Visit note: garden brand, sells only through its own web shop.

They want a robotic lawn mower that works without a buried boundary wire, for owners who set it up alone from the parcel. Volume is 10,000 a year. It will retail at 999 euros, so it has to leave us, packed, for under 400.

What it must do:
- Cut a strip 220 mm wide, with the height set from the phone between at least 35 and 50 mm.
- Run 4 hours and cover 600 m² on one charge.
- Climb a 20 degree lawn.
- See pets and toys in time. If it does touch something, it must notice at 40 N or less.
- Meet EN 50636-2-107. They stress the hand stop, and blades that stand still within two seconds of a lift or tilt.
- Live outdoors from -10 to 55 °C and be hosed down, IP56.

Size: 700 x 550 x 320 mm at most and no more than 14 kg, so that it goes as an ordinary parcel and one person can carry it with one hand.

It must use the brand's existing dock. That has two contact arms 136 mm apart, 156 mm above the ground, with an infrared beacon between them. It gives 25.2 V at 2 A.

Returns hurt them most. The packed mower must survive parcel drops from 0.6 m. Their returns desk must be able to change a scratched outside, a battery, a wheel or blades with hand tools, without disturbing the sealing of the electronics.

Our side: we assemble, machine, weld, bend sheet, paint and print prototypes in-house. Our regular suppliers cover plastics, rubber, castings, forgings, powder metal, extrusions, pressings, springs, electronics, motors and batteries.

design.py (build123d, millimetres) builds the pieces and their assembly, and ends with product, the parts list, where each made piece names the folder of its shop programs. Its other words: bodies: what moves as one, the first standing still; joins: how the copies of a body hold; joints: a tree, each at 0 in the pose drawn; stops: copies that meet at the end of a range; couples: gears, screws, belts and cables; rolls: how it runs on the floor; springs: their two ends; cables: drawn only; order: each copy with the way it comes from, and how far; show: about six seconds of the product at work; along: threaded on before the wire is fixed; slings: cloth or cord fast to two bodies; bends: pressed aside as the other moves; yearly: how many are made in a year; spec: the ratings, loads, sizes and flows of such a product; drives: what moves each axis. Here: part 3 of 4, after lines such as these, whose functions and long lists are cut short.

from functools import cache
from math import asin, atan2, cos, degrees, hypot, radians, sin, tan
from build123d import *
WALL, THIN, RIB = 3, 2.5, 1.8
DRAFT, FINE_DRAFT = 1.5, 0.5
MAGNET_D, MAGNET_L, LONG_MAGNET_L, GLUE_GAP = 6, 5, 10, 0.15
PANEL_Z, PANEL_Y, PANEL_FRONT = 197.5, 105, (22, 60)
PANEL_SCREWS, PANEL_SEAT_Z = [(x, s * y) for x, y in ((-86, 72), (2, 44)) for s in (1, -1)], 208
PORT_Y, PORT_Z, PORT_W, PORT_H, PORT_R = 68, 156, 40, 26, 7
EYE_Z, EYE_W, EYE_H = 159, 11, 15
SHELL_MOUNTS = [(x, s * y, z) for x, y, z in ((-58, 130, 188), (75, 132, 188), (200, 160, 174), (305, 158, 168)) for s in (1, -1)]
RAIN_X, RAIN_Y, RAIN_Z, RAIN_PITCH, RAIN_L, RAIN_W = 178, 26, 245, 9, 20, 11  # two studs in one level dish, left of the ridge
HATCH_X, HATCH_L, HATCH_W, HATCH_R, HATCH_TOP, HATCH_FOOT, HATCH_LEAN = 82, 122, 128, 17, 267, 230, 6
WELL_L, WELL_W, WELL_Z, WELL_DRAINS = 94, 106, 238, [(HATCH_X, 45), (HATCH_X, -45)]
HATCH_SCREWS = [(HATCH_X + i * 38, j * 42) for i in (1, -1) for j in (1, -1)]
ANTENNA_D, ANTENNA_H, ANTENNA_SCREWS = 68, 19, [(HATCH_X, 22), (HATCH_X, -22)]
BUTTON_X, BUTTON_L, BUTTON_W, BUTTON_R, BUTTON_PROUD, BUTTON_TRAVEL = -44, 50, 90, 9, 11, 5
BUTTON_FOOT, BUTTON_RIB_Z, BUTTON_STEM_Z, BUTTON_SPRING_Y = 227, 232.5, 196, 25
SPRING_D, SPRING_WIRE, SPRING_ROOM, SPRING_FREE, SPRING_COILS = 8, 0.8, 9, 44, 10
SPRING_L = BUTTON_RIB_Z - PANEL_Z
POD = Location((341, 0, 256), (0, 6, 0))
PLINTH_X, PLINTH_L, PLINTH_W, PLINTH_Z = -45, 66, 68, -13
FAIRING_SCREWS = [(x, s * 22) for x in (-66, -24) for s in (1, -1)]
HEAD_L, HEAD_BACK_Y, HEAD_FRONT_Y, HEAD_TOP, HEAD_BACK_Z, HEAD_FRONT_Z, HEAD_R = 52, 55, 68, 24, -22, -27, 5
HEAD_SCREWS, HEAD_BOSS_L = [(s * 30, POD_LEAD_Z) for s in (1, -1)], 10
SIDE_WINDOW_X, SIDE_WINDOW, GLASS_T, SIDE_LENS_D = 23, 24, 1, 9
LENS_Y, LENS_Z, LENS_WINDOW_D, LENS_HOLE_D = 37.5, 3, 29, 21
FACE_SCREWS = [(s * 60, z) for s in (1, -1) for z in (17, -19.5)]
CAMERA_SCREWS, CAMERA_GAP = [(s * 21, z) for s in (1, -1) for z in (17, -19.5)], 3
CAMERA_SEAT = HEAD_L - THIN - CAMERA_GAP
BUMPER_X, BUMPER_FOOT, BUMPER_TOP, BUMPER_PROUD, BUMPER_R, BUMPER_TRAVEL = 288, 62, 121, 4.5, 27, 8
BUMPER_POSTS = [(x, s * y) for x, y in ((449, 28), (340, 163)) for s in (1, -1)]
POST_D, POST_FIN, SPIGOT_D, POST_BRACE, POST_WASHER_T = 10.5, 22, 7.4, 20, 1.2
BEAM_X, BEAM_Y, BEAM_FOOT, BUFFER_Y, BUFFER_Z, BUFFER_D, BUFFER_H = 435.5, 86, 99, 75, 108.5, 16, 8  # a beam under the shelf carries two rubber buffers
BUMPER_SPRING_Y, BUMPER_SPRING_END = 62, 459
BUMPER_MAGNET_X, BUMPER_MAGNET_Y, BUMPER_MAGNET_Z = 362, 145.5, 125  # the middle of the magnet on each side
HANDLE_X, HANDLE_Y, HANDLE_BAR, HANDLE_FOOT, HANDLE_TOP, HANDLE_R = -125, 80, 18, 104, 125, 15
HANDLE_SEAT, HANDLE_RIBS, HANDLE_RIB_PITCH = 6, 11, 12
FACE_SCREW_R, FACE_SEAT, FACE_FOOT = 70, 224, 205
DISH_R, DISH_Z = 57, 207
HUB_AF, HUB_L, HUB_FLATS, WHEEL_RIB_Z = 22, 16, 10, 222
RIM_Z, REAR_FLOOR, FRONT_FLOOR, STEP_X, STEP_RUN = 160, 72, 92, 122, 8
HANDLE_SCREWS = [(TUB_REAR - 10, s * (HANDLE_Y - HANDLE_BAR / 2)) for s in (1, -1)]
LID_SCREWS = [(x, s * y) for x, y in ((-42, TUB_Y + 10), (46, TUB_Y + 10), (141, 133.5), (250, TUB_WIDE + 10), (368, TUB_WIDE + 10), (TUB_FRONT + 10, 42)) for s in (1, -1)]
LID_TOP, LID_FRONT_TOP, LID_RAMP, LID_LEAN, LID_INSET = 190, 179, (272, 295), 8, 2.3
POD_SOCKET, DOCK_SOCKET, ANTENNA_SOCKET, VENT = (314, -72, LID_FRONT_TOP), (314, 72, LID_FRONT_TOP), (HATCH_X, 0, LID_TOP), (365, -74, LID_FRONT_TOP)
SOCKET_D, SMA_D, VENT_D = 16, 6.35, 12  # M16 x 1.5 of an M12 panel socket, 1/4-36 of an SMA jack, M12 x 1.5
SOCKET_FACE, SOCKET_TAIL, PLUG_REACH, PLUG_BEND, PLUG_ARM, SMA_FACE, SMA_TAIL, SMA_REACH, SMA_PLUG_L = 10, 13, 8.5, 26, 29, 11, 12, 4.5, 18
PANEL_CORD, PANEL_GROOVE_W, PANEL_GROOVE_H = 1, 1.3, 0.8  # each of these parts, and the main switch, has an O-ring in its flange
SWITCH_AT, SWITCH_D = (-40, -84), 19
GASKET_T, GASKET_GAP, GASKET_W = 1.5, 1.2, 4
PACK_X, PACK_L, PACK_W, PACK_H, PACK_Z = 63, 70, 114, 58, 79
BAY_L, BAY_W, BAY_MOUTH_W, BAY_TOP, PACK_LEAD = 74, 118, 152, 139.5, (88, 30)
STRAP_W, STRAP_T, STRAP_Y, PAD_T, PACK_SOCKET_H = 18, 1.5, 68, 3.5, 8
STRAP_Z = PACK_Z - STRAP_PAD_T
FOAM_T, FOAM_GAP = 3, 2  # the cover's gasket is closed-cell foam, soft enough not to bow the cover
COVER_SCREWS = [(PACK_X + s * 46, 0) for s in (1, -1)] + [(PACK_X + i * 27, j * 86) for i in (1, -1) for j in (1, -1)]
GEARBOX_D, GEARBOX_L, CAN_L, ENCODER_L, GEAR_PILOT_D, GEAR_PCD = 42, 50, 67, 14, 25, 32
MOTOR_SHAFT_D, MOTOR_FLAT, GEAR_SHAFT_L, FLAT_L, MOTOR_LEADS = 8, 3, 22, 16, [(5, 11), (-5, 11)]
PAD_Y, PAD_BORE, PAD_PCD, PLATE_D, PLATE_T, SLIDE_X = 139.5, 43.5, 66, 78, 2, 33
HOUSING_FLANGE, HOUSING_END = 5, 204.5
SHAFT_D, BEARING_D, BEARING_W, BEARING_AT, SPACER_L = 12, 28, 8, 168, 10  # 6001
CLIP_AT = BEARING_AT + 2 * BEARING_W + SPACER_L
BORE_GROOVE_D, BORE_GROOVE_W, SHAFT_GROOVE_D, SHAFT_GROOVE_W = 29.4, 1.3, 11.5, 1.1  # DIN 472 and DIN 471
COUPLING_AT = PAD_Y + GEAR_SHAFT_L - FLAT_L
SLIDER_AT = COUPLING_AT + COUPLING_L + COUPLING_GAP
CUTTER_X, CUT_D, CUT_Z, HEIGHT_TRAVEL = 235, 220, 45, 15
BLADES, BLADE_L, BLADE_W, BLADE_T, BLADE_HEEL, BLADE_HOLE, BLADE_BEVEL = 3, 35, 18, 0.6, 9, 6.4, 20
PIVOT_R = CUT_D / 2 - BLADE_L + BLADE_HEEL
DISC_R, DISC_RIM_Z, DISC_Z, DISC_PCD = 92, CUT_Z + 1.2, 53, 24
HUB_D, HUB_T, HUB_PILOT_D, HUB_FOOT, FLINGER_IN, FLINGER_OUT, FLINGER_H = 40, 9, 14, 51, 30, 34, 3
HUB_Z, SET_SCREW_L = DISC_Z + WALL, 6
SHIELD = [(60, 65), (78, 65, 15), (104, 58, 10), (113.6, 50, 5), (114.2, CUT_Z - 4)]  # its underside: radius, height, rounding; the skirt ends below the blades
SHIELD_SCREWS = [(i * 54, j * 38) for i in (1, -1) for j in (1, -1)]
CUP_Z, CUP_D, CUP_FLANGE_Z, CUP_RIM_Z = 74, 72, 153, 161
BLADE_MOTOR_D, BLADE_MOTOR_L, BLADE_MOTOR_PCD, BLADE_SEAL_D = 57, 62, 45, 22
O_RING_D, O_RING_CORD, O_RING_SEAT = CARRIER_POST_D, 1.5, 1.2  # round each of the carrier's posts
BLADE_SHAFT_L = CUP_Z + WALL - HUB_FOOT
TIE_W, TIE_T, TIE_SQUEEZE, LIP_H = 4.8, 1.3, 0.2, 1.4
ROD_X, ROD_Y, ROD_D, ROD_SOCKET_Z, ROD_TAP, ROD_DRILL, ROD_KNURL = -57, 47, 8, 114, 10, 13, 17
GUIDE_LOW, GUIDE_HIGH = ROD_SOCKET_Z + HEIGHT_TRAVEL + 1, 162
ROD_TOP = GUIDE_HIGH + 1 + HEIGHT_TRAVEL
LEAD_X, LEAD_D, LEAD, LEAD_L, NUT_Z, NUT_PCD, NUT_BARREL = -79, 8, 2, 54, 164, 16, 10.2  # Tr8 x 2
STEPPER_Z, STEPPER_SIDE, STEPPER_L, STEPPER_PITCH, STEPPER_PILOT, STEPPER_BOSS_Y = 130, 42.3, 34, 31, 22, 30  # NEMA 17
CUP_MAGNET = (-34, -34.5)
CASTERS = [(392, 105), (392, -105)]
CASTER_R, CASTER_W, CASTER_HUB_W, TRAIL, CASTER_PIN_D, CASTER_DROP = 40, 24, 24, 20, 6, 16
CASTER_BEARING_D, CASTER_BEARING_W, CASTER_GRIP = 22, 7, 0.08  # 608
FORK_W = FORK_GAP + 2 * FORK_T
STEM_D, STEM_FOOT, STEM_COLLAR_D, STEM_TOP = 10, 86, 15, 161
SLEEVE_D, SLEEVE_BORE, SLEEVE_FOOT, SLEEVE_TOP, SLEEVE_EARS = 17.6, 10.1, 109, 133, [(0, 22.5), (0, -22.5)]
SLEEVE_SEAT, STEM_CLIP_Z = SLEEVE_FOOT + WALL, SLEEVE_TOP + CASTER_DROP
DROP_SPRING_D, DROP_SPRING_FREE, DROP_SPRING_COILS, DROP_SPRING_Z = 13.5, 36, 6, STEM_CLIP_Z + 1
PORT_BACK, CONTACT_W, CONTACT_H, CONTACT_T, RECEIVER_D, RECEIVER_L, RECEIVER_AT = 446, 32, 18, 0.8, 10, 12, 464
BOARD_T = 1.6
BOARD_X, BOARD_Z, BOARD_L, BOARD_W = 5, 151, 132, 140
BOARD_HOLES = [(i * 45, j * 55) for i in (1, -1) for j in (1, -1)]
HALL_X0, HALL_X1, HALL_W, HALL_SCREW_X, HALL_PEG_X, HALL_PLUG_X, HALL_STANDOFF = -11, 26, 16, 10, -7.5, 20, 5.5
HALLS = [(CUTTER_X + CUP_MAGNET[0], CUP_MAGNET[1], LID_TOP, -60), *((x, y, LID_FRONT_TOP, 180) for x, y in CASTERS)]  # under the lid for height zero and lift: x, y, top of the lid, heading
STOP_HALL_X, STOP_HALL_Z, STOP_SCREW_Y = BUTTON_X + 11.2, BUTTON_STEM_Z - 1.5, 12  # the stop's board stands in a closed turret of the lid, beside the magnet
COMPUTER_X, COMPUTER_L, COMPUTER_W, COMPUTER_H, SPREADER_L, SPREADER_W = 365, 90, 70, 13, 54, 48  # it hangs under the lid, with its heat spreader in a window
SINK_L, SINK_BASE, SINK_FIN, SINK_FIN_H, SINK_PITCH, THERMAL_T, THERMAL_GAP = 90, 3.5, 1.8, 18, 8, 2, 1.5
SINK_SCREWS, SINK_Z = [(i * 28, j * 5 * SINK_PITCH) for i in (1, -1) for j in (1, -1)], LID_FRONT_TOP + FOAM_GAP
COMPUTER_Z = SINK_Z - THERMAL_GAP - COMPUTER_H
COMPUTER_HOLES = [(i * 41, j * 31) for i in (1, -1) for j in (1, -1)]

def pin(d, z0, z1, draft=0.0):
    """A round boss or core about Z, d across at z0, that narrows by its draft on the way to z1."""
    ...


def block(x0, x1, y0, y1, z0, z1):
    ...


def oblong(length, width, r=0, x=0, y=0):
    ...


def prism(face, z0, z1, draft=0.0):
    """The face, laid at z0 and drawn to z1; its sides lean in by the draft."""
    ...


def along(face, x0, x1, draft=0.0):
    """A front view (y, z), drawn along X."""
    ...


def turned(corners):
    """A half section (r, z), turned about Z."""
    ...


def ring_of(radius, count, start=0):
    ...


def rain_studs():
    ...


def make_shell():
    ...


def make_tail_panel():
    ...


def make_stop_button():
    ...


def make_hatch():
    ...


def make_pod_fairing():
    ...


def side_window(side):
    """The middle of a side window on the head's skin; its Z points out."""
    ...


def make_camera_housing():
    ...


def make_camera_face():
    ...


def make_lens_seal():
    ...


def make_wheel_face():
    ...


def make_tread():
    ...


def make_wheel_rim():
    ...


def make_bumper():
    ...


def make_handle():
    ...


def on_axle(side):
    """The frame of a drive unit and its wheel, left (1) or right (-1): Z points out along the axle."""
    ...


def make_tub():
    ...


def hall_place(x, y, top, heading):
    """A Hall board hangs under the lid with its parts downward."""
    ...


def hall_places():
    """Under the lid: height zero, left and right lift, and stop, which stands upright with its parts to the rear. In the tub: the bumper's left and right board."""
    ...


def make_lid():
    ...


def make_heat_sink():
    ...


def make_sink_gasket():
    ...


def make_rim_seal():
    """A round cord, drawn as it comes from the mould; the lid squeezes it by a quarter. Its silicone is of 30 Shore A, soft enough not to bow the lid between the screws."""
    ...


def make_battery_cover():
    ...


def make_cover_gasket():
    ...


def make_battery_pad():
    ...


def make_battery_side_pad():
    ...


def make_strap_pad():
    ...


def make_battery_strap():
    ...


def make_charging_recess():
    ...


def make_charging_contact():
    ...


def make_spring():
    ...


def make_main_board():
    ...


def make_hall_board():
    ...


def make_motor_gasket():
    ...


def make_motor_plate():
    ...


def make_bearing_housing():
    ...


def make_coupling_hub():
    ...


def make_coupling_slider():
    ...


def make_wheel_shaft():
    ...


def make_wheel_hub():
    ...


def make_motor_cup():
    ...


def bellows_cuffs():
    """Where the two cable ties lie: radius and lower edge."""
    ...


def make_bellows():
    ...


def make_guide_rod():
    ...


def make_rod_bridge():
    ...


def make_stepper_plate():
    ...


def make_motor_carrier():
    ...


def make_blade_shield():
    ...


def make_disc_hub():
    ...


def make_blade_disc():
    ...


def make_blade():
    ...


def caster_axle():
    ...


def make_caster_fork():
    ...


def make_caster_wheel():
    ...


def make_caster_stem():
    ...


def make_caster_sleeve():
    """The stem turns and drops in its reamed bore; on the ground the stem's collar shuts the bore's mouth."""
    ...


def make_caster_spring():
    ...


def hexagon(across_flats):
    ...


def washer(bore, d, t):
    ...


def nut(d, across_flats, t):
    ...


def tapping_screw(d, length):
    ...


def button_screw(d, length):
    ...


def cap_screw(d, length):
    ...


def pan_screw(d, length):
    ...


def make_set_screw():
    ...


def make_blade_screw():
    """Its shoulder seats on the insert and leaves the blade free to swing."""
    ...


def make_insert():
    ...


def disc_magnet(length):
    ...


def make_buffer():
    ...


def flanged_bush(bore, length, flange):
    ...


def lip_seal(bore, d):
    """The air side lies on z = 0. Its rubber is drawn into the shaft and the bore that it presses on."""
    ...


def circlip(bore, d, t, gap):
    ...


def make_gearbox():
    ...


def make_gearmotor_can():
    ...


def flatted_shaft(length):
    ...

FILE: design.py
def make_blade_motor():
    with BuildPart() as motor:
        add(pin(BLADE_MOTOR_D, -BLADE_MOTOR_L, 0))
        fillet(motor.edges().group_by(Axis.Z)[0], 3)
        add([pin(BLADE_SEAL_D - 0.1, 0, 2), pin(24, -BLADE_MOTOR_L - 4, -BLADE_MOTOR_L)])
        with PolarLocations(BLADE_MOTOR_PCD / 2, 4, 45):
            add(pin(4, -8, 0), mode=Mode.SUBTRACT)
        add(pin(MOTOR_SHAFT_D + 0.2, -8.5, 2), mode=Mode.SUBTRACT)
    return motor.part


def make_blade_motor_shaft():
    return flatted_shaft(BLADE_SHAFT_L) - pin(4, BLADE_SHAFT_L - 11, BLADE_SHAFT_L)


def make_stepper():
    with BuildPart() as stepper:
        add(block(-STEPPER_SIDE / 2, STEPPER_SIDE / 2, -STEPPER_SIDE / 2, STEPPER_SIDE / 2, -STEPPER_L, 0))
        chamfer(stepper.edges().filter_by(Axis.Z), 4.5)
        add(pin(STEPPER_PILOT, 0, 2))
        add(pin(LEAD_D + 0.2, -7, 2), mode=Mode.SUBTRACT)
        with GridLocations(STEPPER_PITCH, STEPPER_PITCH, 2, 2):
            add(pin(3, -4.5, 0), mode=Mode.SUBTRACT)
    return stepper.part


def make_lead_screw():
    return turned([(0, -6.8), (LEAD_D / 2, -6.8), (LEAD_D / 2, LEAD_L - 0.8), (LEAD_D / 2 - 0.8, LEAD_L), (0, LEAD_L)])


def make_lead_nut():
    with BuildPart() as part:
        add([pin(NUT_BARREL, -10, 4.5), pin(22, 0, 3.5)])
        add(pin(LEAD_D, -10, 4.5), mode=Mode.SUBTRACT)
        with PolarLocations(NUT_PCD / 2, 4):
            add(pin(3.5, 0, 3.5), mode=Mode.SUBTRACT)
    return part.part


def cable_tie(r):
    """Drawn tight: the band sinks into the rubber."""
    r -= TIE_SQUEEZE
    return washer(2 * r, 2 * (r + TIE_T), TIE_W) + block(r + 0.2, r + 2, -4, 4, 0, TIE_W) + along(oblong(8, 7.9, 0, 0, TIE_W / 2), r + 1.6, r + 5.6)


def make_caster_pin():
    r, groove = CASTER_PIN_D / 2 - 0.02, FORK_W + 0.3
    return turned([(0, 2), (4.5, 2), (5, 1.5), (5, 0), (r, 0), (r, -groove), (2.5, -groove), (2.5, -groove - 0.75), (r, -groove - 0.75), (r, -groove - 3), (r - 0.5, -groove - 3.5), (0, -groove - 3.5)])


def make_battery():
    with BuildPart() as pack:
        add(prism(oblong(PACK_L, PACK_W), 0, PACK_H))
        fillet(pack.edges(), 5)
        add(prism(oblong(7, 12, 1, PACK_LEAD[0] - PACK_X, PACK_LEAD[1]), PACK_H, PACK_H + PACK_SOCKET_H))  # its keyed socket
    return pack.part


def make_computer():
    with BuildPart() as computer:
        add(prism(oblong(COMPUTER_L, COMPUTER_W, 3), 0, BOARD_T))
        with Locations(*COMPUTER_HOLES):
            add(pin(3.2, 0, BOARD_T), mode=Mode.SUBTRACT)
        add(prism(oblong(SPREADER_L, SPREADER_W, 2), BOARD_T, COMPUTER_H))
        with GridLocations(0, 17, 1, 3):  # sockets for the cameras, the antenna and the main board
            add(block(-11, -4, -6, 6, -7, 0))
    return computer.part


def make_antenna():
    with BuildPart() as antenna:
        add(pin(ANTENNA_D, 0, ANTENNA_H))
        fillet(antenna.edges().group_by(Axis.Z)[-1], 9)
        with Locations(*[(0, y) for _, y in ANTENNA_SCREWS]):
            add(pin(3, 0, 6), mode=Mode.SUBTRACT)
    return antenna.part


def make_stereo_camera():
    front = HEAD_L - THIN - CAMERA_GAP
    with BuildPart() as camera:
        add(along(oblong(102, 42, 4, 0, -1.2), front - 8, front))
        for side in (1, -1):
            add(Plane.YZ * Pos(side * LENS_Y, LENS_Z) * turned([(0, front), (10, front), (10, front + 4), (6, front + 4), (5, front + 3), (0, front + 3.8)]))
        for y, z in CAMERA_SCREWS:
            add(Plane.YZ * Pos(y, z) * pin(2, front - 5, front), mode=Mode.SUBTRACT)
    return camera.part


def make_side_camera():
    return prism(oblong(19, 19, 2), -THIN, -THIN - 7) + pin(SIDE_LENS_D, -THIN, -GLASS_T - 0.3)


def o_ring(bore, cord):
    return Solid.make_torus((bore + cord) / 2, cord / 2)


def flange_groove(d, way=-1):
    """The O-ring's groove round a threaded neck, in a flange that lies below or above z = 0."""
    return pin(d + 2 * PANEL_GROOVE_W, 0, way * PANEL_GROOVE_H) - pin(d, 0, way * PANEL_GROOVE_H)


def make_panel_socket():
    """M12, fitted from the rear; its flange bears on the lid's underside at z = 0."""
    return turned([(0, -SOCKET_TAIL), (4, -SOCKET_TAIL), (4, -9), (SOCKET_D / 2, -9), (SOCKET_D / 2, -3), (10, -3), (10, 0), (SOCKET_D / 2, 0), (SOCKET_D / 2, SOCKET_FACE), (6, SOCKET_FACE), (6, 1), (0, 1)]) - flange_groove(SOCKET_D)


def make_angled_plug():
    """Its threaded ring, which turns on the body, is drawn as one with it."""
    with BuildPart() as plug:
        add(turned([(0, 0), (6, 0), (6, PLUG_REACH), (10, PLUG_REACH), (10, 14), (9.5, 14), (9.5, PLUG_BEND + 9.5, 9), (0, PLUG_BEND + 9.5)]))
        add(Plane.YZ * Pos(0, PLUG_BEND) * (pin(17.4, 0, PLUG_ARM) - pin(6.5, PLUG_ARM - 4, PLUG_ARM)))
    return plug.part


def make_antenna_jack():
    return pin(SMA_D, 0, SMA_FACE) + prism(hexagon(11), -2.5, 0) + pin(4.5, -SMA_TAIL, -2.5) - flange_groove(SMA_D)


def make_antenna_plug():
    return prism(hexagon(8), 0, 8) + pin(5, 8, SMA_PLUG_L) - pin(SMA_D, 0, SMA_REACH)


def make_vent():
    return pin(VENT_D, -8, 0) + prism(hexagon(16), 0, 7) - pin(6, -8, 4) - flange_groove(VENT_D, 1)


def make_main_switch():
    with BuildPart() as switch:
        add([pin(SWITCH_D + 4, 0, -2, 5), pin(SWITCH_D, 0, 30), pin(14, -2, -2.5)])
        add(flange_groove(SWITCH_D), mode=Mode.SUBTRACT)
        with GridLocations(8, 0, 2, 1):
            add(block(-0.4, 0.4, -2.4, 2.4, 30, 37))
    return switch.part


def ring_terminal(d):
    return pin(2 * d, 0, 0.8) + block(0, d + 7, -1.8, 1.8, 0, 0.8) - pin(d + 0.3, 0, 0.8)


# Where the pieces stand. A screw's shank points along its own -Z: FLIP turns it to point up.

FLIP = Rot(180, 0, 0)
SIDES = (1, -1)
AXLES = [on_axle(side) for side in SIDES]
CUTTER = Pos(CUTTER_X, 0, 0)
SWIVELS = [Pos(x, y, 0) for x, y in CASTERS]
FORWARD, BACKWARD = Plane.YZ.location, Plane.YZ.location * FLIP  # Z turned to +X and to -X
HOUSING_TOP, SHELF_UNDER = PAD_Y + PLATE_T + HOUSING_FLANGE, BUMPER_TOP - WALL - 0.4
SPRING_Z, COVER_Z = BUMPER_TOP + SPRING_ROOM / 2, REAR_FLOOR - FOAM_GAP - THIN
PACK_SIDES = [Pos(PACK_X, 0, PACK_Z + PACK_H / 2) * Rot(0, 0, 90 * k) * Plane.YZ.offset((PACK_L, PACK_W)[k % 2] / 2).location for k in range(4)]
RODS = [CUTTER * Pos(ROD_X, side * ROD_Y) for side in SIDES]
STEPPER = CUTTER * Pos(LEAD_X, 0, STEPPER_Z)
MOTOR_HOLES = [CUTTER * Pos(*p) for p in ring_of(BLADE_MOTOR_PCD / 2, 4, 45)]
PIVOTS = [CUTTER * Rot(0, 0, k * 360 / BLADES) * Pos(PIVOT_R, 0, CUT_Z) for k in range(BLADES)]
PORTS = [Pos(PORT_BACK, side * PORT_Y, PORT_Z) * FORWARD for side in SIDES]
STUDS = [Pos(*p, RAIN_Z) for p in rain_studs()]
COMPUTER = Pos(COMPUTER_X, 0, 0)
POD_PORT, DOCK_PORT, ANTENNA_PORT = (Pos(x, y, z - WALL) for x, y, z in (POD_SOCKET, DOCK_SOCKET, ANTENNA_SOCKET))
POD_PLUG, DOCK_PLUG = (port * Pos(0, 0, SOCKET_FACE - PLUG_REACH) * Rot(0, 0, turn) for port, turn in ((POD_PORT, 180), (DOCK_PORT, 0)))
IN_GROOVE = Pos(0, 0, PANEL_CORD / 2 - PANEL_GROOVE_H)
ANTENNA_PLUG = ANTENNA_PORT * Pos(0, 0, SMA_FACE - SMA_REACH)
STOP_KEEPER = Pos(STOP_HALL_X + BOARD_T / 2, STOP_SCREW_Y, STOP_HALL_Z - HALL_X1 - 1.2)
BUFFERS = [Pos(BEAM_X, side * BUFFER_Y, BEAM_FOOT) * Rot(0, -FINE_DRAFT, 0) * Pos(0, 0, BUFFER_Z - BEAM_FOOT) * FORWARD for side in SIDES]
HUB_ENDS = [swivel * caster_axle() * turn * Pos(0, 0, CASTER_HUB_W / 2) for swivel in SWIVELS for turn in (Location(), FLIP)]
LENSES = [POD * FORWARD * Pos(side * LENS_Y, LENS_Z) for side in SIDES]


def at(points, z, turn=Location()):
    return [Pos(p[0], p[1], z) * turn for p in points]


def both(frames, places):
    return [frame * place for frame in frames for place in places]


def placed(piece, places):
    return [place * piece for place in places]


if __name__ == "__main__":
    housing_screw, long_screw, board_screw, m4_screw = tapping_screw(4.2, 13), tapping_screw(4.2, 19), tapping_screw(2.9, 9.5), button_screw(4, 10)
    spring, magnet, long_magnet, insert, wide_washer = make_spring(), disc_magnet(MAGNET_L), disc_magnet(LONG_MAGNET_L), make_insert(), washer(4.3, 12, 1)
    panel_socket, angled_plug = make_panel_socket(), make_angled_plug()
    bearings = both(AXLES, [Pos(0, 0, BEARING_AT), Pos(0, 0, CLIP_AT - BEARING_W)])
    (low_r, low_z), (high_r, high_z) = bellows_cuffs()
    assembly = Compound(children=[
        make_tub(),  # Tub-1
        make_rim_seal(),  # Rim seal-1
        make_lid(),  # Lid-1
        *placed(housing_screw, at(LID_SCREWS + HANDLE_SCREWS, RIM_Z + WALL)),  # Lid screw
        POD_PORT * panel_socket,  # Pod socket-1
        DOCK_PORT * panel_socket,  # Dock socket-1
        *placed(o_ring(SOCKET_D, PANEL_CORD), both([POD_PORT, DOCK_PORT], [IN_GROOVE])),  # Socket O-ring
        *placed(nut(SOCKET_D, 19, 3), [Pos(*POD_SOCKET), Pos(*DOCK_SOCKET)]),  # Socket nut
        POD_PLUG * angled_plug,  # Pod plug-1
        DOCK_PLUG * angled_plug,  # Dock plug-1
        ANTENNA_PORT * make_antenna_jack(),  # Antenna jack-1
        ANTENNA_PORT * IN_GROOVE * o_ring(SMA_D, PANEL_CORD),  # Antenna jack O-ring-1
        Pos(*ANTENNA_SOCKET) * nut(SMA_D, 8, 2),  # Antenna jack nut-1
        ANTENNA_PLUG * make_antenna_plug(),  # Antenna plug-1
        Pos(*VENT) * make_vent(),  # Vent-1
        Pos(*VENT) * FLIP * IN_GROOVE * o_ring(VENT_D, PANEL_CORD),  # Vent O-ring-1
        Pos(*VENT) * Pos(0, 0, -WALL - 5) * nut(VENT_D, 17, 5),  # Vent nut-1
        Pos(*SWITCH_AT, REAR_FLOOR) * make_main_switch(),  # Main switch-1
        Pos(*SWITCH_AT, REAR_FLOOR) * IN_GROOVE * o_ring(SWITCH_D, PANEL_CORD),  # Switch O-ring-1
        Pos(*SWITCH_AT, REAR_FLOOR + WALL) * nut(SWITCH_D, 22, 3),  # Switch nut-1
        make_handle(),  # Handle-1
        *placed(long_screw, at(HANDLE_SCREWS, HANDLE_TOP - HANDLE_SEAT, FLIP)),  # Handle screw
        Pos(PACK_X, 0, PACK_Z) * make_battery(),  # Battery-1
        Pos(PACK_X, 0, BAY_TOP - PAD_T) * make_battery_pad(),  # Battery pad-1

        *placed(make_battery_side_pad(), PACK_SIDES),  # Battery side pad
        Pos(PACK_X, 0, STRAP_Z) * make_strap_pad(),  # Strap pad-1
        Pos(PACK_X, 0, STRAP_Z - STRAP_T) * make_battery_strap(),  # Battery strap-1
        *placed(housing_screw, at([(PACK_X, s * STRAP_Y) for s in SIDES], STRAP_Z - STRAP_T, FLIP)),  # Strap screw
        *placed(insert, at(COVER_SCREWS, REAR_FLOOR, FLIP)),  # Cover insert
        Pos(PACK_X, 0, REAR_FLOOR - FOAM_GAP) * make_cover_gasket(),  # Cover gasket-1
        make_battery_cover(),  # Battery cover-1
        *placed(m4_screw, at(COVER_SCREWS, COVER_Z, FLIP)),  # Cover screw
        Pos(BOARD_X, 0, BOARD_Z) * make_main_board(),  # Main board-1
        *placed(board_screw, both([Pos(BOARD_X, 0)], at(BOARD_HOLES, BOARD_Z + BOARD_T))),  # Board screw
        COMPUTER * Pos(0, 0, COMPUTER_Z) * make_computer(),  # Vision computer-1
        *placed(board_screw, both([COMPUTER], at(COMPUTER_HOLES, COMPUTER_Z, FLIP))),  # Computer screw
        COMPUTER * Pos(0, 0, COMPUTER_Z + COMPUTER_H) * prism(oblong(SPREADER_L - 4, SPREADER_W - 4), 0, THERMAL_T),  # Thermal pad-1
        COMPUTER * Pos(0, 0, LID_FRONT_TOP) * make_sink_gasket(),  # Sink gasket-1
        COMPUTER * Pos(0, 0, SINK_Z) * make_heat_sink(),  # Heat sink-1
        *placed(housing_screw, both([COMPUTER], at(SINK_SCREWS, SINK_Z + SINK_BASE))),  # Heat sink screw
        *placed(make_hall_board(), hall_places()),  # Hall board
        *placed(tapping_screw(2.2, 6.5), [hall_place(*h) * Pos(HALL_SCREW_X, 0, BOARD_T) for h in HALLS]),  # Hall board screw
        STOP_KEEPER * wide_washer,  # Keeper washer-1
        STOP_KEEPER * FLIP * housing_screw,  # Keeper screw-1
        *placed(make_gearbox(), both(AXLES, [Pos(0, 0, PAD_Y)])),  # Gearmotor gearbox
        *placed(make_gearmotor_can(), both(AXLES, [Pos(0, 0, PAD_Y)])),  # Gearmotor can
        *placed(flatted_shaft(GEAR_SHAFT_L), both(AXLES, [Pos(0, 0, PAD_Y)])),  # Gearmotor shaft
        *placed(make_motor_gasket(), both(AXLES, [Pos(0, 0, PAD_Y - GASKET_T), Pos(0, 0, PAD_Y + PLATE_T)])),  # Motor gasket
        *placed(make_motor_plate(), both(AXLES, [Pos(0, 0, PAD_Y)])),  # Motor plate
        *placed(cap_screw(4, 8), both(AXLES, at(ring_of(GEAR_PCD / 2, 4), PAD_Y + PLATE_T))),  # Gearmotor screw, thread lock
        *placed(make_wheel_shaft(), AXLES),  # Wheel shaft
        *placed(make_coupling_hub(), both(AXLES, [Pos(0, 0, COUPLING_AT)])),  # Coupling hub
        *placed(make_coupling_slider(), both(AXLES, [Pos(0, 0, SLIDER_AT)])),  # Coupling slider
        *placed(make_bearing_housing(), AXLES),  # Bearing housing
        *placed(washer(SHAFT_D, 17.1, BEARING_W), bearings),  # Bearing inner ring
        *placed(washer(17.7, BEARING_D, BEARING_W), bearings),  # Bearing outer ring
        *placed(washer(SHAFT_D + 0.2, 16, SPACER_L), both(AXLES, [Pos(0, 0, BEARING_AT + BEARING_W)])),  # Bearing spacer
        *placed(circlip(23.6, BORE_GROOVE_D, 1.2, 5.4), both(AXLES, [Pos(0, 0, CLIP_AT)])),  # Bore circlip
        *placed(circlip(SHAFT_GROOVE_D, 14.9, 1, 2), both(AXLES, [Pos(0, 0, CLIP_AT)])),  # Shaft circlip
        *placed(lip_seal(SHAFT_D, BEARING_D), both(AXLES, [Pos(0, 0, HOUSING_END - 0.5) * FLIP])),  # Wheel shaft seal
        *placed(long_screw, both(AXLES, at(ring_of(PAD_PCD / 2, 4, 45), HOUSING_TOP))),  # Drive unit screw
        *placed(make_wheel_hub(), both(AXLES, [Pos(0, 0, DISH_Z)])),  # Wheel hub
        *placed(make_wheel_rim(), AXLES),  # Wheel rim
        *placed(make_tread(), AXLES),  # Tread
        *placed(washer(6.4, 18, 1.6), both(AXLES, [Pos(0, 0, DISH_Z + HUB_L + WALL)])),  # Wheel washer
        *placed(cap_screw(6, 16), both(AXLES, [Pos(0, 0, DISH_Z + HUB_L + WALL + 1.6)])),  # Wheel screw, thread lock
        *placed(make_wheel_face(), AXLES),  # Wheel face
        *placed(tapping_screw(4.2, 32), both(AXLES, at(ring_of(FACE_SCREW_R, 4), FACE_SEAT + THIN))),  # Wheel face screw
        *placed(make_guide_rod(), RODS),  # Guide rod
        CUTTER * Pos(ROD_X, 0, ROD_TOP) * make_rod_bridge(),  # Rod bridge-1
        *placed(m4_screw, both(RODS, [Pos(0, 0, ROD_TOP + PLATE_T)])),  # Bridge screw, thread lock
        STEPPER * make_stepper(),  # Height motor-1
        STEPPER * make_lead_screw(),  # Lead screw-1
        STEPPER * make_stepper_plate(),  # Stepper plate-1
        *placed(pan_screw(3, 6), [STEPPER * Pos(i * STEPPER_PITCH / 2, j * STEPPER_PITCH / 2, PLATE_T) for i in SIDES for j in SIDES]),  # Stepper screw, thread lock
        *placed(housing_screw, [STEPPER * Pos(0, s * STEPPER_BOSS_Y, PLATE_T) for s in SIDES]),  # Stepper plate screw
        CUTTER * make_motor_cup(),  # Motor cup-1
        *placed(flanged_bush(ROD_D, 7.5, 15), both(RODS[:1], [Pos(0, 0, GUIDE_HIGH), Pos(0, 0, GUIDE_LOW) * FLIP])),  # Guide bush
        CUTTER * Pos(LEAD_X, 0, NUT_Z) * make_lead_nut(),  # Lead nut-1
        *placed(board_screw, both([CUTTER * Pos(LEAD_X, 0)], at(ring_of(NUT_PCD / 2, 4), NUT_Z + 3.5))),  # Lead nut screw
        CUTTER * Pos(*CUP_MAGNET, CUP_RIM_Z - MAGNET_L) * magnet,  # Height magnet-1
        CUTTER * make_bellows(),  # Bellows-1
        CUTTER * Pos(0, 0, low_z) * cable_tie(low_r),  # Lower bellows clamp-1
        CUTTER * Pos(0, 0, high_z) * cable_tie(high_r),  # Upper bellows clamp-1
        CUTTER * Pos(0, 0, CUP_Z - 6) * lip_seal(MOTOR_SHAFT_D, BLADE_SEAL_D),  # Blade shaft seal-1
        CUTTER * Pos(0, 0, CUP_Z + WALL) * FLIP * make_blade_motor(),  # Blade motor-1
        CUTTER * Pos(0, 0, CUP_Z + WALL) * FLIP * make_blade_motor_shaft(),  # Blade motor shaft-1
        CUTTER * make_motor_carrier(),  # Motor carrier-1
        *placed(o_ring(O_RING_D, O_RING_CORD), both(MOTOR_HOLES, [Pos(0, 0, CUP_Z + WALL - O_RING_SEAT + O_RING_CORD / 2)])),  # Blade motor O-ring
        *placed(button_screw(4, 12), both(MOTOR_HOLES, [Pos(0, 0, CUP_Z - WALL) * FLIP])),  # Blade motor screw, thread lock
        CUTTER * make_blade_shield(),  # Blade shield-1
        *placed(wide_washer, both([CUTTER], at(SHIELD_SCREWS, SHIELD[0][1] - 1))),  # Shield washer
        *placed(m4_screw, both([CUTTER], at(SHIELD_SCREWS, SHIELD[0][1] - 1, FLIP))),  # Shield screw, thread lock
        CUTTER * make_disc_hub(),  # Disc hub-1
        CUTTER * Pos(MOTOR_FLAT + SET_SCREW_L, 0, HUB_Z + HUB_T / 2) * FORWARD * make_set_screw(),  # Hub set screw, thread lock-1
        CUTTER * Pos(0, 0, HUB_FOOT - 1) * wide_washer,  # Hub washer-1
        CUTTER * Pos(0, 0, HUB_FOOT - 1) * FLIP * m4_screw,  # Hub screw, thread lock-1
        CUTTER * make_blade_disc(),  # Blade disc-1
        *placed(m4_screw, both([CUTTER], at(ring_of(DISC_PCD / 2, 3, 60), DISC_Z, FLIP))),  # Disc screw, thread lock
        *placed(insert, both(PIVOTS, [Pos(0, 0, DISC_RIM_Z - CUT_Z) * FLIP])),  # Blade insert
        *placed(make_blade(), PIVOTS),  # Blade
        *placed(make_blade_screw(), both(PIVOTS, [FLIP])),  # Blade screw, thread lock
        *placed(make_caster_sleeve(), SWIVELS),  # Caster sleeve
        *placed(housing_screw, both(SWIVELS, at(SLEEVE_EARS, SLEEVE_FOOT, FLIP))),  # Caster screw
        *placed(make_caster_fork(), SWIVELS),  # Caster fork
        *placed(make_caster_stem(), SWIVELS),  # Caster stem
        *placed(circlip(8, 16, 1, 6.5), both(SWIVELS, [Pos(0, 0, STEM_CLIP_Z)])),  # Stem clip
        *placed(long_magnet, both(SWIVELS, [Pos(0, 0, STEM_TOP - LONG_MAGNET_L)])),  # Lift magnet
        *placed(make_caster_spring(), both(SWIVELS, [Pos(0, 0, DROP_SPRING_Z)])),  # Caster spring
        *placed(make_caster_wheel(), both(SWIVELS, [caster_axle()])),  # Caster wheel
        *placed(washer(CASTER_PIN_D + 2, 12.5, CASTER_BEARING_W), both(HUB_ENDS, [FLIP])),  # Caster bearing inner ring
        *placed(washer(13.1, CASTER_BEARING_D, CASTER_BEARING_W), both(HUB_ENDS, [FLIP])),  # Caster bearing outer ring
        *placed(flanged_bush(CASTER_PIN_D, 8, 12), HUB_ENDS),  # Caster bush
        *placed(washer(6.4, 12, CASTER_HUB_W - 2 * CASTER_BEARING_W), both(HUB_ENDS[::2], [FLIP * Pos(0, 0, CASTER_BEARING_W)])),  # Caster spacer
        *placed(make_caster_pin(), both(SWIVELS, [caster_axle() * Pos(0, 0, FORK_W / 2 + 0.1)])),  # Caster pin
        *placed(circlip(5, 11, 0.7, 4.1), both(SWIVELS, [caster_axle() * Pos(0, 0, -FORK_W / 2 - 0.92)])),  # Caster pin clip
        make_bumper(),  # Bumper-1
        *placed(long_magnet, [Pos(BUMPER_MAGNET_X - LONG_MAGNET_L / 2, s * BUMPER_MAGNET_Y, BUMPER_MAGNET_Z) * FORWARD for s in SIDES]),  # Bumper magnet
        *placed(make_buffer(), BUFFERS),  # Bumper buffer
        *placed(spring, [Pos(BUMPER_SPRING_END - SPRING_L, s * BUMPER_SPRING_Y, SPRING_Z) * FORWARD for s in SIDES]),  # Bumper spring
        *placed(washer(5.3, 20, POST_WASHER_T), at(BUMPER_POSTS, SHELF_UNDER - POST_WASHER_T)),  # Bumper washer
        *placed(housing_screw, at(BUMPER_POSTS, SHELF_UNDER - POST_WASHER_T, FLIP)),  # Bumper screw
        make_charging_recess(),  # Charging recess-1
        *placed(housing_screw, at(BUMPER_POSTS[:2], RIM_Z + WALL)),  # Recess screw
        *placed(make_charging_contact(), both(PORTS, [Pos(0, 0, THIN)])),  # Charging contact
        *placed(m4_screw, both(PORTS, [Pos(0, 0, THIN + CONTACT_T)])),  # Contact stud
        *placed(ring_terminal(4), both(PORTS, [Rot(0, 0, 90) * FLIP])),  # Contact terminal
        *placed(circlip(4.1, 7.6, 0.9, 0.4), both(PORTS, [Pos(0, 0, -1.7)])),  # Contact washer
        *placed(nut(4, 7, 3.2), both(PORTS, [Pos(0, 0, -4.9)])),  # Contact nut
        Pos(RECEIVER_AT, 0, EYE_Z) * FORWARD * pin(RECEIVER_D, 0, RECEIVER_L),  # Dock receiver-1
        make_shell(),  # Shell-1
        *placed(housing_screw, [Pos(x, y, z - WALL) * FLIP for x, y, z in SHELL_MOUNTS]),  # Shell screw
        *placed(button_screw(3, 8), STUDS),  # Rain stud
        *placed(ring_terminal(3), both(STUDS, [Rot(0, 0, -90) * Pos(0, 0, -WALL - 0.8)])),  # Rain terminal
        *placed(circlip(3.1, 6.2, 0.8, 0.4), both(STUDS, [Pos(0, 0, -WALL - 1.6)])),  # Rain washer
        *placed(nut(3, 5.5, 2.4), both(STUDS, [Pos(0, 0, -WALL - 4)])),  # Rain nut
        *placed(spring, at([(BUTTON_X, s * BUTTON_SPRING_Y) for s in SIDES], PANEL_Z)),  # Button spring
        make_stop_button(),  # Stop button-1
        Pos(BUTTON_X, 0, BUTTON_STEM_Z) * magnet,  # Stop magnet-1
        make_tail_panel(),  # Tail panel-1
        *placed(housing_screw, at(PANEL_SCREWS, PANEL_SEAT_Z - WALL, FLIP)),  # Panel screw
        Pos(HATCH_X, 0, WELL_Z) * make_antenna(),  # Satellite antenna-1
        *placed(button_screw(3, 8), at(ANTENNA_SCREWS, WELL_Z - WALL, FLIP)),  # Antenna screw
        make_hatch(),  # Hatch-1
        *placed(housing_screw, at(HATCH_SCREWS, WELL_Z - WALL, FLIP)),  # Hatch screw
        POD * make_pod_fairing(),  # Pod fairing-1
        *placed(housing_screw, both([POD], at(FAIRING_SCREWS, PLINTH_Z - WALL, FLIP))),  # Pod screw
        POD * make_camera_housing(),  # Camera housing-1
        *placed(housing_screw, both([POD * FORWARD], at(HEAD_SCREWS, HEAD_BOSS_L + THIN))),  # Head screw
        *placed(make_side_camera(), [POD * side_window(s) for s in SIDES]),  # Side camera
        *placed(prism(oblong(SIDE_WINDOW - 0.2, SIDE_WINDOW - 0.2, 3.2), -GLASS_T, 0), [POD * side_window(s) for s in SIDES]),  # Side window
        POD * make_camera_face(),  # Camera face-1
        POD * make_stereo_camera(),  # Stereo camera-1
        *placed(pan_screw(2, 8), both([POD * FORWARD], at(CAMERA_SCREWS, HEAD_L))),  # Camera screw
        *placed(pin(LENS_WINDOW_D, -GLASS_T, 0), both(LENSES, [Pos(0, 0, HEAD_L)])),  # Front window
        *placed(make_lens_seal(), both(LENSES, [Pos(0, 0, CAMERA_SEAT)])),  # Lens seal
        *placed(tapping_screw(2.2, 9.5), both([POD * FORWARD], at(FACE_SCREWS, HEAD_L))),  # Camera face screw
    ])


# The product


def made(folder, material, finish, **more):
    return {"folder": folder, "material": material, "finish": finish, **more}


def bought(name, material=None, finish=None, grams=None, threads=None):
    given = {"bought": name, "material": material, "finish": finish, "grams": grams, "threads": threads}
    return {word: value for word, value in given.items() if value}


def thread(d, pitch, start, end, male=False):
    return {"male": male, "d": d, "pitch": pitch, "from": list(start), "to": list(end)}


def tapped(d, pitch, points, z0, z1):
    return [thread(d, pitch, (*p, z0), (*p, z1)) for p in points]


def copies(name, count, first=1):
    return [f"{name}-{k}" for k in range(first, first + count)]


def own(name, k, each=1):
    """The copies of a piece that belong to unit k, counted from 1."""
    return copies(name, each, (k - 1) * each + 1)


def put(names, way=None, travel=30):
    return {"put": [names] if isinstance(names, str) else names, **({"from": list(way), "travel": travel} if way else {})}


def group(name, *steps):
    return {"group": name, "steps": list(steps)}


def way_of(place, local=(0, 0, 1)):
    return [round(v, 5) for v in (place * Pos(*local)).position - place.position]


UP, DOWN, AHEAD, BEHIND, LEFT, RIGHT = (0, 0, 1), (0, 0, -1), (1, 0, 0), (-1, 0, 0), (0, 1, 0), (0, -1, 0)
POD_UP, POD_DOWN, POD_AHEAD, POD_BEHIND = (way_of(POD, w) for w in (UP, DOWN, AHEAD, BEHIND))
WHITE, BLACK, YELLOW, STAINLESS = "#e4e6e8 plastic", "black plastic", "#d2e400 plastic", "stainless steel"
GEARMOTOR = "planetary gear motor 42 mm, 24 V, 60 rpm, 5 N m, 2.8 A, 100 to 1, with Hall encoder and flying leads"
BLADE_MOTOR = "brushless DC motor 57 mm, 24 V, 80 W, 3000 rpm, 0.25 N m, with Hall sensors and thermistor"
HEIGHT_MOTOR = f"lead screw stepper motor 17 x 34, Tr8 x 2, {LEAD_L} long, 0.26 N m"
BEARING, CASTER_BEARING = "deep groove ball bearing 6001-2RS C3, 12 x 28 x 8", "deep groove ball bearing 608-2RS, 8 x 22 x 7, stainless"
HOUSING_SCREW, BOARD_SCREW, M4_SCREW, MAGNET = bought("TAPPING 4.2x13", finish=STAINLESS), bought("TAPPING 2.9x9.5"), bought("ISO7380 M4x10", finish=STAINLESS), bought("MAGNET 6x5")
WIDE_WASHER = bought("large washer ISO7093 M4, 12 x 1, stainless", "stainless steel 304", STAINLESS, 0.8)
SOCKET_THREADS = [thread(SOCKET_D, 1.5, (0, 0, 0), (0, 0, SOCKET_FACE), True), *tapped(12, 1, [(0, 0)], SOCKET_FACE, 1)]
PLUG_THREADS, SMA_PITCH = [thread(12, 1, (0, 0, 0), (0, 0, PLUG_REACH), True)], 25.4 / 36
WHEELS = (("left", 1), ("right", 2))

pieces = {
    "Tub": made("tub", "PP-GF30", BLACK),
    "Lid": made("lid", "PC-ABS", BLACK),
    "Rim seal": made("rim_seal", "silicone", "grey rubber"),
    "Handle": made("handle", "PP-GF30", BLACK),
    "Battery pad": made("battery_pad", "foam", "dark grey foam"),
    "Battery side pad": made("battery_side_pad", "foam", "dark grey foam"),
    "Battery strap": made("battery_strap", "stainless steel 304", STAINLESS),
    "Strap pad": made("strap_pad", "rubber EPDM", "black rubber"),
    "Cover gasket": made("cover_gasket", "foam", "dark grey foam"),
    "Battery cover": made("battery_cover", "PP-GF30", BLACK),
    "Main board": made("main_board", "FR4", "green"),
    "Hall board": made("hall_board", "FR4", "green"),
    "Heat sink": made("heat_sink", "aluminium 6063-T6", "black anodised aluminium"),
    "Sink gasket": made("sink_gasket", "foam", "dark grey foam"),
    "Motor gasket": made("motor_gasket", "rubber EPDM", "black rubber"),
    "Motor plate": made("motor_plate", "stainless steel 304", STAINLESS),
    "Coupling hub": made("coupling_hub", "sintered steel", "steel"),
    "Coupling slider": made("coupling_slider", "sintered steel", "steel"),
    "Wheel shaft": made("wheel_shaft", "stainless steel 303", STAINLESS),
    "Bearing housing": made("bearing_housing", "aluminium A380", "black paint"),
    "Wheel hub": made("wheel_hub", "sintered stainless steel", STAINLESS),
    "Wheel rim": made("wheel_rim", "PP-GF30", BLACK),
    "Tread": made("tread", "TPE", "black rubber"),
    "Wheel face": made("wheel_face", "ASA", YELLOW),
    "Guide rod": made("guide_rod", "stainless steel 303", STAINLESS),
    "Rod bridge": made("rod_bridge", "galvanised steel DX51D", "zinc steel"),
    "Stepper plate": made("stepper_plate", "galvanised steel DX51D", "zinc steel"),
    "Motor cup": made("motor_cup", "PA6-GF30", BLACK),
    "Bellows": made("bellows", "rubber EPDM", "black rubber"),
    "Motor carrier": made("motor_carrier", "aluminium A380", "black paint"),
    "Blade shield": made("blade_shield", "PP-GF30", BLACK),
    "Disc hub": made("disc_hub", "aluminium 6061-T6", "anodised aluminium"),
    "Blade disc": made("blade_disc", "PA6-GF30", "dark grey plastic"),
    "Blade": made("blade", "stainless steel 420", STAINLESS),
    "Caster fork": made("caster_fork", "PA6-GF30", BLACK),
    "Caster stem": made("caster_stem", "stainless steel 304", STAINLESS),
    "Caster sleeve": made("caster_sleeve", "acetal (POM)", BLACK),
    "Caster wheel": made("caster_wheel", "PP-GF30", BLACK),
    "Caster spring": made("caster_spring", "stainless steel 304", STAINLESS),
    "Bumper": made("bumper", "ASA", WHITE),
    "Bumper spring": made("spring", "stainless steel 304", STAINLESS),
    "Button spring": made("spring", "stainless steel 304", STAINLESS),
    "Charging recess": made("charging_recess", "PC-ABS V0", BLACK),
    "Charging contact": made("charging_contact", "phosphor bronze", "nickel"),
    "Shell": made("shell", "ASA", WHITE),
    "Stop button": made("stop_button", "ASA", "#e8262c plastic"),
    "Tail panel": made("tail_panel", "ASA", WHITE),
    "Hatch": made("hatch", "ASA", WHITE),
    "Pod fairing": made("pod_fairing", "ASA", WHITE),
    "Camera housing": made("camera_housing", "ASA", WHITE),
    "Camera face": made("camera_face", "ASA", WHITE),
    "Lens seal": made("lens_seal", "foam", "black foam"),
    **dict.fromkeys(("Lid screw", "Caster screw", "Strap screw", "Heat sink screw", "Keeper screw", "Stepper plate screw", "Bumper screw", "Recess screw", "Shell screw", "Panel screw", "Hatch screw", "Pod screw", "Head screw"), HOUSING_SCREW),
    **dict.fromkeys(("Board screw", "Computer screw", "Lead nut screw"), BOARD_SCREW),
    **dict.fromkeys(("Cover screw", "Bridge screw, thread lock", "Hub screw, thread lock", "Disc screw, thread lock", "Shield screw, thread lock", "Contact stud"), M4_SCREW),
    **dict.fromkeys(("Height magnet", "Stop magnet"), MAGNET),
    **dict.fromkeys(("Lift magnet", "Bumper magnet"), bought("MAGNET 6x10")),
    **dict.fromkeys(("Cover insert", "Blade insert"), bought("INSERT M4x8")),
    "Hub set screw, thread lock": bought("ISO4026 M5x6", finish=STAINLESS),
    **dict.fromkeys(("Antenna screw", "Rain stud"), bought("ISO7380 M3x8", finish=STAINLESS)),
    **dict.fromkeys(("Hub washer", "Shield washer", "Keeper washer"), WIDE_WASHER),
    **dict.fromkeys(("Drive unit screw", "Handle screw"), bought("TAPPING 4.2x19", finish=STAINLESS)),
    "Bearing inner ring": bought(BEARING, "bearing steel 100Cr6", "steel", 8),
    "Bearing outer ring": bought(BEARING, "bearing steel 100Cr6", "steel", 14),
    "Caster bearing inner ring": bought(CASTER_BEARING, "stainless steel 420", STAINLESS, 4),
    "Caster bearing outer ring": bought(CASTER_BEARING, "stainless steel 420", STAINLESS, 8),
    "Wheel face screw": bought("TAPPING 4.2x32", finish=STAINLESS),
    **dict.fromkeys(("Lower bellows clamp", "Upper bellows clamp"), {**bought("cable tie 4.8 x 370, black nylon, 220 N", "PA6", BLACK, 2), "flexible": True}),
    "Hall board screw": bought("TAPPING 2.2x6.5"),
    "Camera face screw": bought("TAPPING 2.2x9.5", finish=STAINLESS),
    "Camera screw": bought("ISO7045 M2x8", finish=STAINLESS),
    "Stepper screw, thread lock": bought("ISO7045 M3x6"),
    "Gearmotor screw, thread lock": bought("ISO4762 M4x8"),
    "Wheel screw, thread lock": bought("ISO4762 M6x16", finish=STAINLESS),
    "Blade motor screw, thread lock": bought("ISO7380 M4x12", finish=STAINLESS),
    "Blade screw, thread lock": bought("mower blade shoulder screw M4 x 7, shoulder 6 x 1.2", "stainless steel 304", STAINLESS, 2, [thread(4, 0.7, (0, 0, -1.2), (0, 0, -8.2), True)]),
    "Contact nut": bought("ISO4032 M4", finish=STAINLESS),
    "Rain nut": bought("ISO4032 M3", finish=STAINLESS),
    "Wheel washer": bought("large washer ISO7093 M6, 18 x 1.6, stainless", "stainless steel 304", STAINLESS, 2.8),
    "Bumper washer": bought("penny washer M5, 5.3 x 20 x 1.2, stainless", "stainless steel 304", STAINLESS, 2.8),
    "Bumper buffer": bought("self-adhesive rubber foot 16 x 8, 4 kg", "polyurethane rubber", "black rubber", 1.3),
    "Contact washer": bought("spring lock washer M4, DIN 127 B, 4.1 x 7.6 x 0.9, stainless", "stainless spring steel 301", STAINLESS, 0.2),
    "Rain washer": bought("spring lock washer M3, DIN 127 B, 3.1 x 6.2 x 0.8, stainless", "stainless spring steel 301", STAINLESS, 0.1),
    "Stem clip": bought("DIN6799 8", finish=STAINLESS),
    "Caster pin clip": bought("DIN6799 5", finish=STAINLESS),
    "Caster pin": bought("clevis pin with groove 6 x 38, stainless", "stainless steel 303", STAINLESS, 9.5),
    "Blade motor O-ring": bought("ORING 8x1.5"),
    **{f"{name} O-ring": bought(f"ORING {d}x{PANEL_CORD}") for name, d in (("Socket", SOCKET_D), ("Antenna jack", SMA_D), ("Vent", VENT_D), ("Switch", SWITCH_D))},
    "Bore circlip": bought("bore circlip DIN 472 28 x 1.2, groove 29.4 x 1.3", "spring steel", "blackened steel", 1.8),
    "Shaft circlip": bought("retaining ring DIN 471 for a shaft of 12", "spring steel", "blackened steel", 0.5),
    "Bearing spacer": bought("spacer sleeve 12.2 x 16 x 10, steel", "mild steel S235", "zinc steel", 6.6),
    "Wheel shaft seal": bought("rotary shaft seal 12 x 28 x 7, type AS, nbr", "rubber NBR", "black rubber", 6.5),
    "Blade shaft seal": bought("rotary shaft seal 8 x 22 x 7, type AS, nbr", "rubber NBR", "black rubber", 4.5),
    "Guide bush": bought("flanged plain bush 8 x 10 x 7.5, flange 15, plastic", "filled pa6 with solid lubricant", "dark grey plastic", 0.5),
    "Caster spacer": bought("round spacer M6 x 10, bore 6.4, outside 12, nylon", "PA6", "white plastic", 0.9),
    "Caster bush": bought("flanged plain bush 6 x 8 x 8, flange 12, plastic", "filled pa6 with solid lubricant", "dark grey plastic", 0.4),
    "Gearmotor gearbox": bought(GEARMOTOR, "steel and zinc", "steel", 350, tapped(4, 0.7, ring_of(GEAR_PCD / 2, 4), 0, -8)),
    "Gearmotor can": bought(GEARMOTOR, "zinc steel", "grey zinc steel", 352),
    "Gearmotor shaft": bought(GEARMOTOR, "steel C45", "steel", 12),
    "Blade motor": bought(BLADE_MOTOR, "steel and aluminium", "aluminium", 620, tapped(4, 0.7, ring_of(BLADE_MOTOR_PCD / 2, 4, 45), 0, -8)),
    "Blade motor shaft": bought(BLADE_MOTOR, "stainless steel 420", STAINLESS, 13, tapped(4, 0.7, [(0, 0)], BLADE_SHAFT_L, BLADE_SHAFT_L - 11)),
    "Height motor": bought(HEIGHT_MOTOR, "steel and aluminium", "black paint", 214, tapped(3, 0.5, [(i * STEPPER_PITCH / 2, j * STEPPER_PITCH / 2) for i in SIDES for j in SIDES], 0, -4.5)),
    "Lead screw": bought(HEIGHT_MOTOR, "stainless steel 304", STAINLESS, 21, [thread(LEAD_D, LEAD, (0, 0, 3), (0, 0, LEAD_L), True)]),
    "Lead nut": bought("flanged lead screw nut Tr8 x 2, brass", "brass", "brass", 14, tapped(LEAD_D, LEAD, [(0, 0)], -10, 4.5)),
    "Battery": bought("lithium-ion battery pack 6S3P, 21.6 V (25.2 V charged), 9 Ah, 194 Wh, with protection board, thermistor and keyed socket", "cells in shrink sleeve", "blue plastic", 930),
    "Vision computer": bought("vision computer module 5 V 7 W with RTK receiver, Wi-Fi, Bluetooth and 4G, with heat spreader", "FR4 and aluminium", "dark grey paint", 115),
    "Thermal pad": bought("thermal gap pad 50 x 44 x 2, 3 W/mK, adhesive on one side", "silicone", "grey rubber", 12),
    "Satellite antenna": bought("dual-band GNSS patch antenna 68 mm with ground plane, 3.3 V, sealed IP67", "ceramic and plastic", "dark grey plastic", 110, tapped(3, 0.5, [(0, y) for _, y in ANTENNA_SCREWS], 0, 6)),
    "Stereo camera": bought("stereo camera module, 75 mm base, 5 V 1.5 W, potted IP67", "FR4 and aluminium", BLACK, 65, [thread(2, 0.4, (CAMERA_SEAT, y, z), (CAMERA_SEAT - 5, y, z)) for y, z in CAMERA_SCREWS]),
    "Side camera": bought("camera module 19 x 19, 5 V 0.5 W, potted IP67", "FR4 and plastic", BLACK, 5),
    "Side window": bought("tinted glass window 24 x 24 x 1", "glass", "black glass", 1.4),
    "Front window": bought("glass window 29 x 1, coated", "glass", "clear", 1.7),
    "Dock receiver": bought("sealed infrared receiver 10 x 12, 3.3 V", "epoxy", BLACK, 2),
    "Main switch": bought("sealed latching push switch 19 mm, 10 A, IP67", "stainless steel 304", STAINLESS, 28, [thread(SWITCH_D, 1, (0, 0, 0), (0, 0, 20), True)]),
    "Switch nut": bought("panel nut M19 x 1", "brass", "nickel", 3.5, tapped(SWITCH_D, 1, [(0, 0)], 0, 3)),
    "Pod socket": bought("circular connector M12 A, 8 pins, panel, rear mount, 30 V, 2 A", "brass and pa6", "nickel", 20.5, SOCKET_THREADS),
    "Dock socket": bought("circular connector M12 A, 5 pins, panel, rear mount, 60 V, 4 A", "brass and pa6", "nickel", 20.5, SOCKET_THREADS),
    "Socket nut": bought("panel nut M16 x 1.5", "brass", "nickel", 2.8, tapped(SOCKET_D, 1.5, [(0, 0)], 0, 3)),
    "Pod plug": bought("circular cable plug M12 A, 8 pins, angled, 30 V, 2 A", "brass and pa6", BLACK, 23, PLUG_THREADS),
    "Dock plug": bought("circular cable plug M12 A, 5 pins, angled, 60 V, 4 A", "brass and pa6", BLACK, 23, PLUG_THREADS),
    "Antenna jack": bought("SMA bulkhead jack, rear mount, IP67", "brass", "gold", 5, [thread(SMA_D, SMA_PITCH, (0, 0, 0), (0, 0, SMA_FACE), True)]),
    "Antenna jack nut": bought("SMA panel nut 1/4-36", "brass", "gold", 0.4, tapped(SMA_D, SMA_PITCH, [(0, 0)], 0, 2)),
    "Antenna plug": bought("SMA cable plug, straight, IP67", "brass", "gold", 4, tapped(SMA_D, SMA_PITCH, [(0, 0)], 0, SMA_REACH)),
    "Vent": bought("membrane vent M12 x 1.5, PTFE, IP68", "PA6", BLACK, 2.5, [thread(VENT_D, 1.5, (0, 0, 0), (0, 0, -8), True)]),
    "Vent nut": bought("lock nut M12 x 1.5, polyamide", "PA6", BLACK, 0.9, tapped(VENT_D, 1.5, [(0, 0)], 0, 5)),
    "Contact terminal": bought("ring terminal M4, tinned copper", "copper", "tin", 0.45),
    "Rain terminal": bought("ring terminal M3, tinned copper", "copper", "tin", 0.3),
}

bodies = {"chassis": ["Tub-1"], "bumper": ["Bumper-1", *copies("Bumper magnet", 2), *copies("Bumper buffer", 2)], "stop button": ["Stop button-1", "Stop magnet-1"], "lead screw": ["Lead screw-1"],
          "carriage": ["Motor cup-1", *copies("Guide bush", 2), "Lead nut-1", *copies("Lead nut screw", 4), "Height magnet-1", "Upper bellows clamp-1", "Blade shaft seal-1",
                       "Blade motor-1", "Motor carrier-1", *copies("Blade motor O-ring", 4), *copies("Blade motor screw, thread lock", 4),
                       "Blade shield-1", *copies("Shield washer", 4), *copies("Shield screw, thread lock", 4)],
          "disc": ["Blade motor shaft-1", "Disc hub-1", "Hub set screw, thread lock-1", "Hub washer-1", "Hub screw, thread lock-1", "Blade disc-1", *copies("Disc screw, thread lock", 3),
                   *copies("Blade insert", BLADES), *copies("Blade screw, thread lock", BLADES)],
          **{f"blade {k}": [f"Blade-{k}"] for k in range(1, BLADES + 1)}}
joints = [
    {"name": "height", "type": "slide", "on": "chassis", "moves": "carriage", "at": [CUTTER_X + ROD_X, 0, CUP_FLANGE_Z], "axis": UP, "range": [-HEIGHT_TRAVEL, HEIGHT_TRAVEL]},
    {"name": "height screw", "type": "hinge", "on": "chassis", "moves": "lead screw", "at": STEPPER.position, "axis": UP},
    {"name": "blade disc", "type": "hinge", "on": "carriage", "moves": "disc", "at": [CUTTER_X, 0, CUP_Z], "axis": UP},
    *({"name": f"blade pivot {k}", "type": "hinge", "on": "disc", "moves": f"blade {k}", "at": p.position, "axis": UP} for k, p in enumerate(PIVOTS, 1)),
    # The bumper floats: a hit on a corner or a flank swings it about a front post, up to 1.5 degrees, and moves one magnet; only its straight stroke is listed
    {"name": "bumper", "type": "slide", "on": "chassis", "moves": "bumper", "at": [BUMPER_POSTS[0][0], 0, BUMPER_TOP], "axis": AHEAD, "range": [-BUMPER_TRAVEL, 0]},
    {"name": "stop", "type": "slide", "on": "chassis", "moves": "stop button", "at": [BUTTON_X, 0, BUTTON_FOOT], "axis": UP, "range": [-BUTTON_TRAVEL, 0]},
]

joins = [
    # Inserts and rods are pushed in hot, so that the plastic flows into their knurls
    *([part, "Tub-1", "press"] for part in copies("Cover insert", 6) + copies("Guide rod", 2)), *([insert, "Blade disc-1", "press"] for insert in copies("Blade insert", BLADES)),
    *([bush, "Motor cup-1", "glue"] for bush in copies("Guide bush", 2)),
    ["Blade shaft seal-1", "Motor cup-1", "press"], ["Height magnet-1", "Motor cup-1", "glue"], ["Stop magnet-1", "Stop button-1", "glue"],
    *([part, "Bumper-1", "glue"] for part in copies("Bumper magnet", 2) + copies("Bumper buffer", 2)),
    ["Strap pad-1", "Battery strap-1", "glue"], ["Sink gasket-1", "Lid-1", "glue"], ["Thermal pad-1", "Vision computer-1", "glue"],  # each has a self-adhesive face
    # The bellows does not grip by itself: the two ties squeeze its cuffs onto the tub's collar and the cup
    ["Lower bellows clamp-1", "Bellows-1", "tie"], ["Upper bellows clamp-1", "Bellows-1", "tie"], ["Bellows-1", "Tub-1", "clamp"], ["Bellows-1", "Motor cup-1", "clamp"],
    *([pad, "Battery-1", "glue"] for pad in ["Battery pad-1", *copies("Battery side pad", 4)]), ["Dock receiver-1", "Charging recess-1", "glue"],
    *([part, "Camera housing-1", "glue"] for part in copies("Side camera", 2) + copies("Side window", 2)), *([part, "Camera face-1", "glue"] for part in copies("Front window", 2)),
]
drives = [{"joint": "height", "by": ["Height motor-1", "Lead screw-1"], "rated": 120, "peak": 120, "speed": 4},
          {"joint": "blade disc", "by": ["Blade motor-1", "Blade motor shaft-1"], "rated": 0.25, "peak": 0.5, "speed": 18000}]
drive_units, casters, wheels = [], [], []
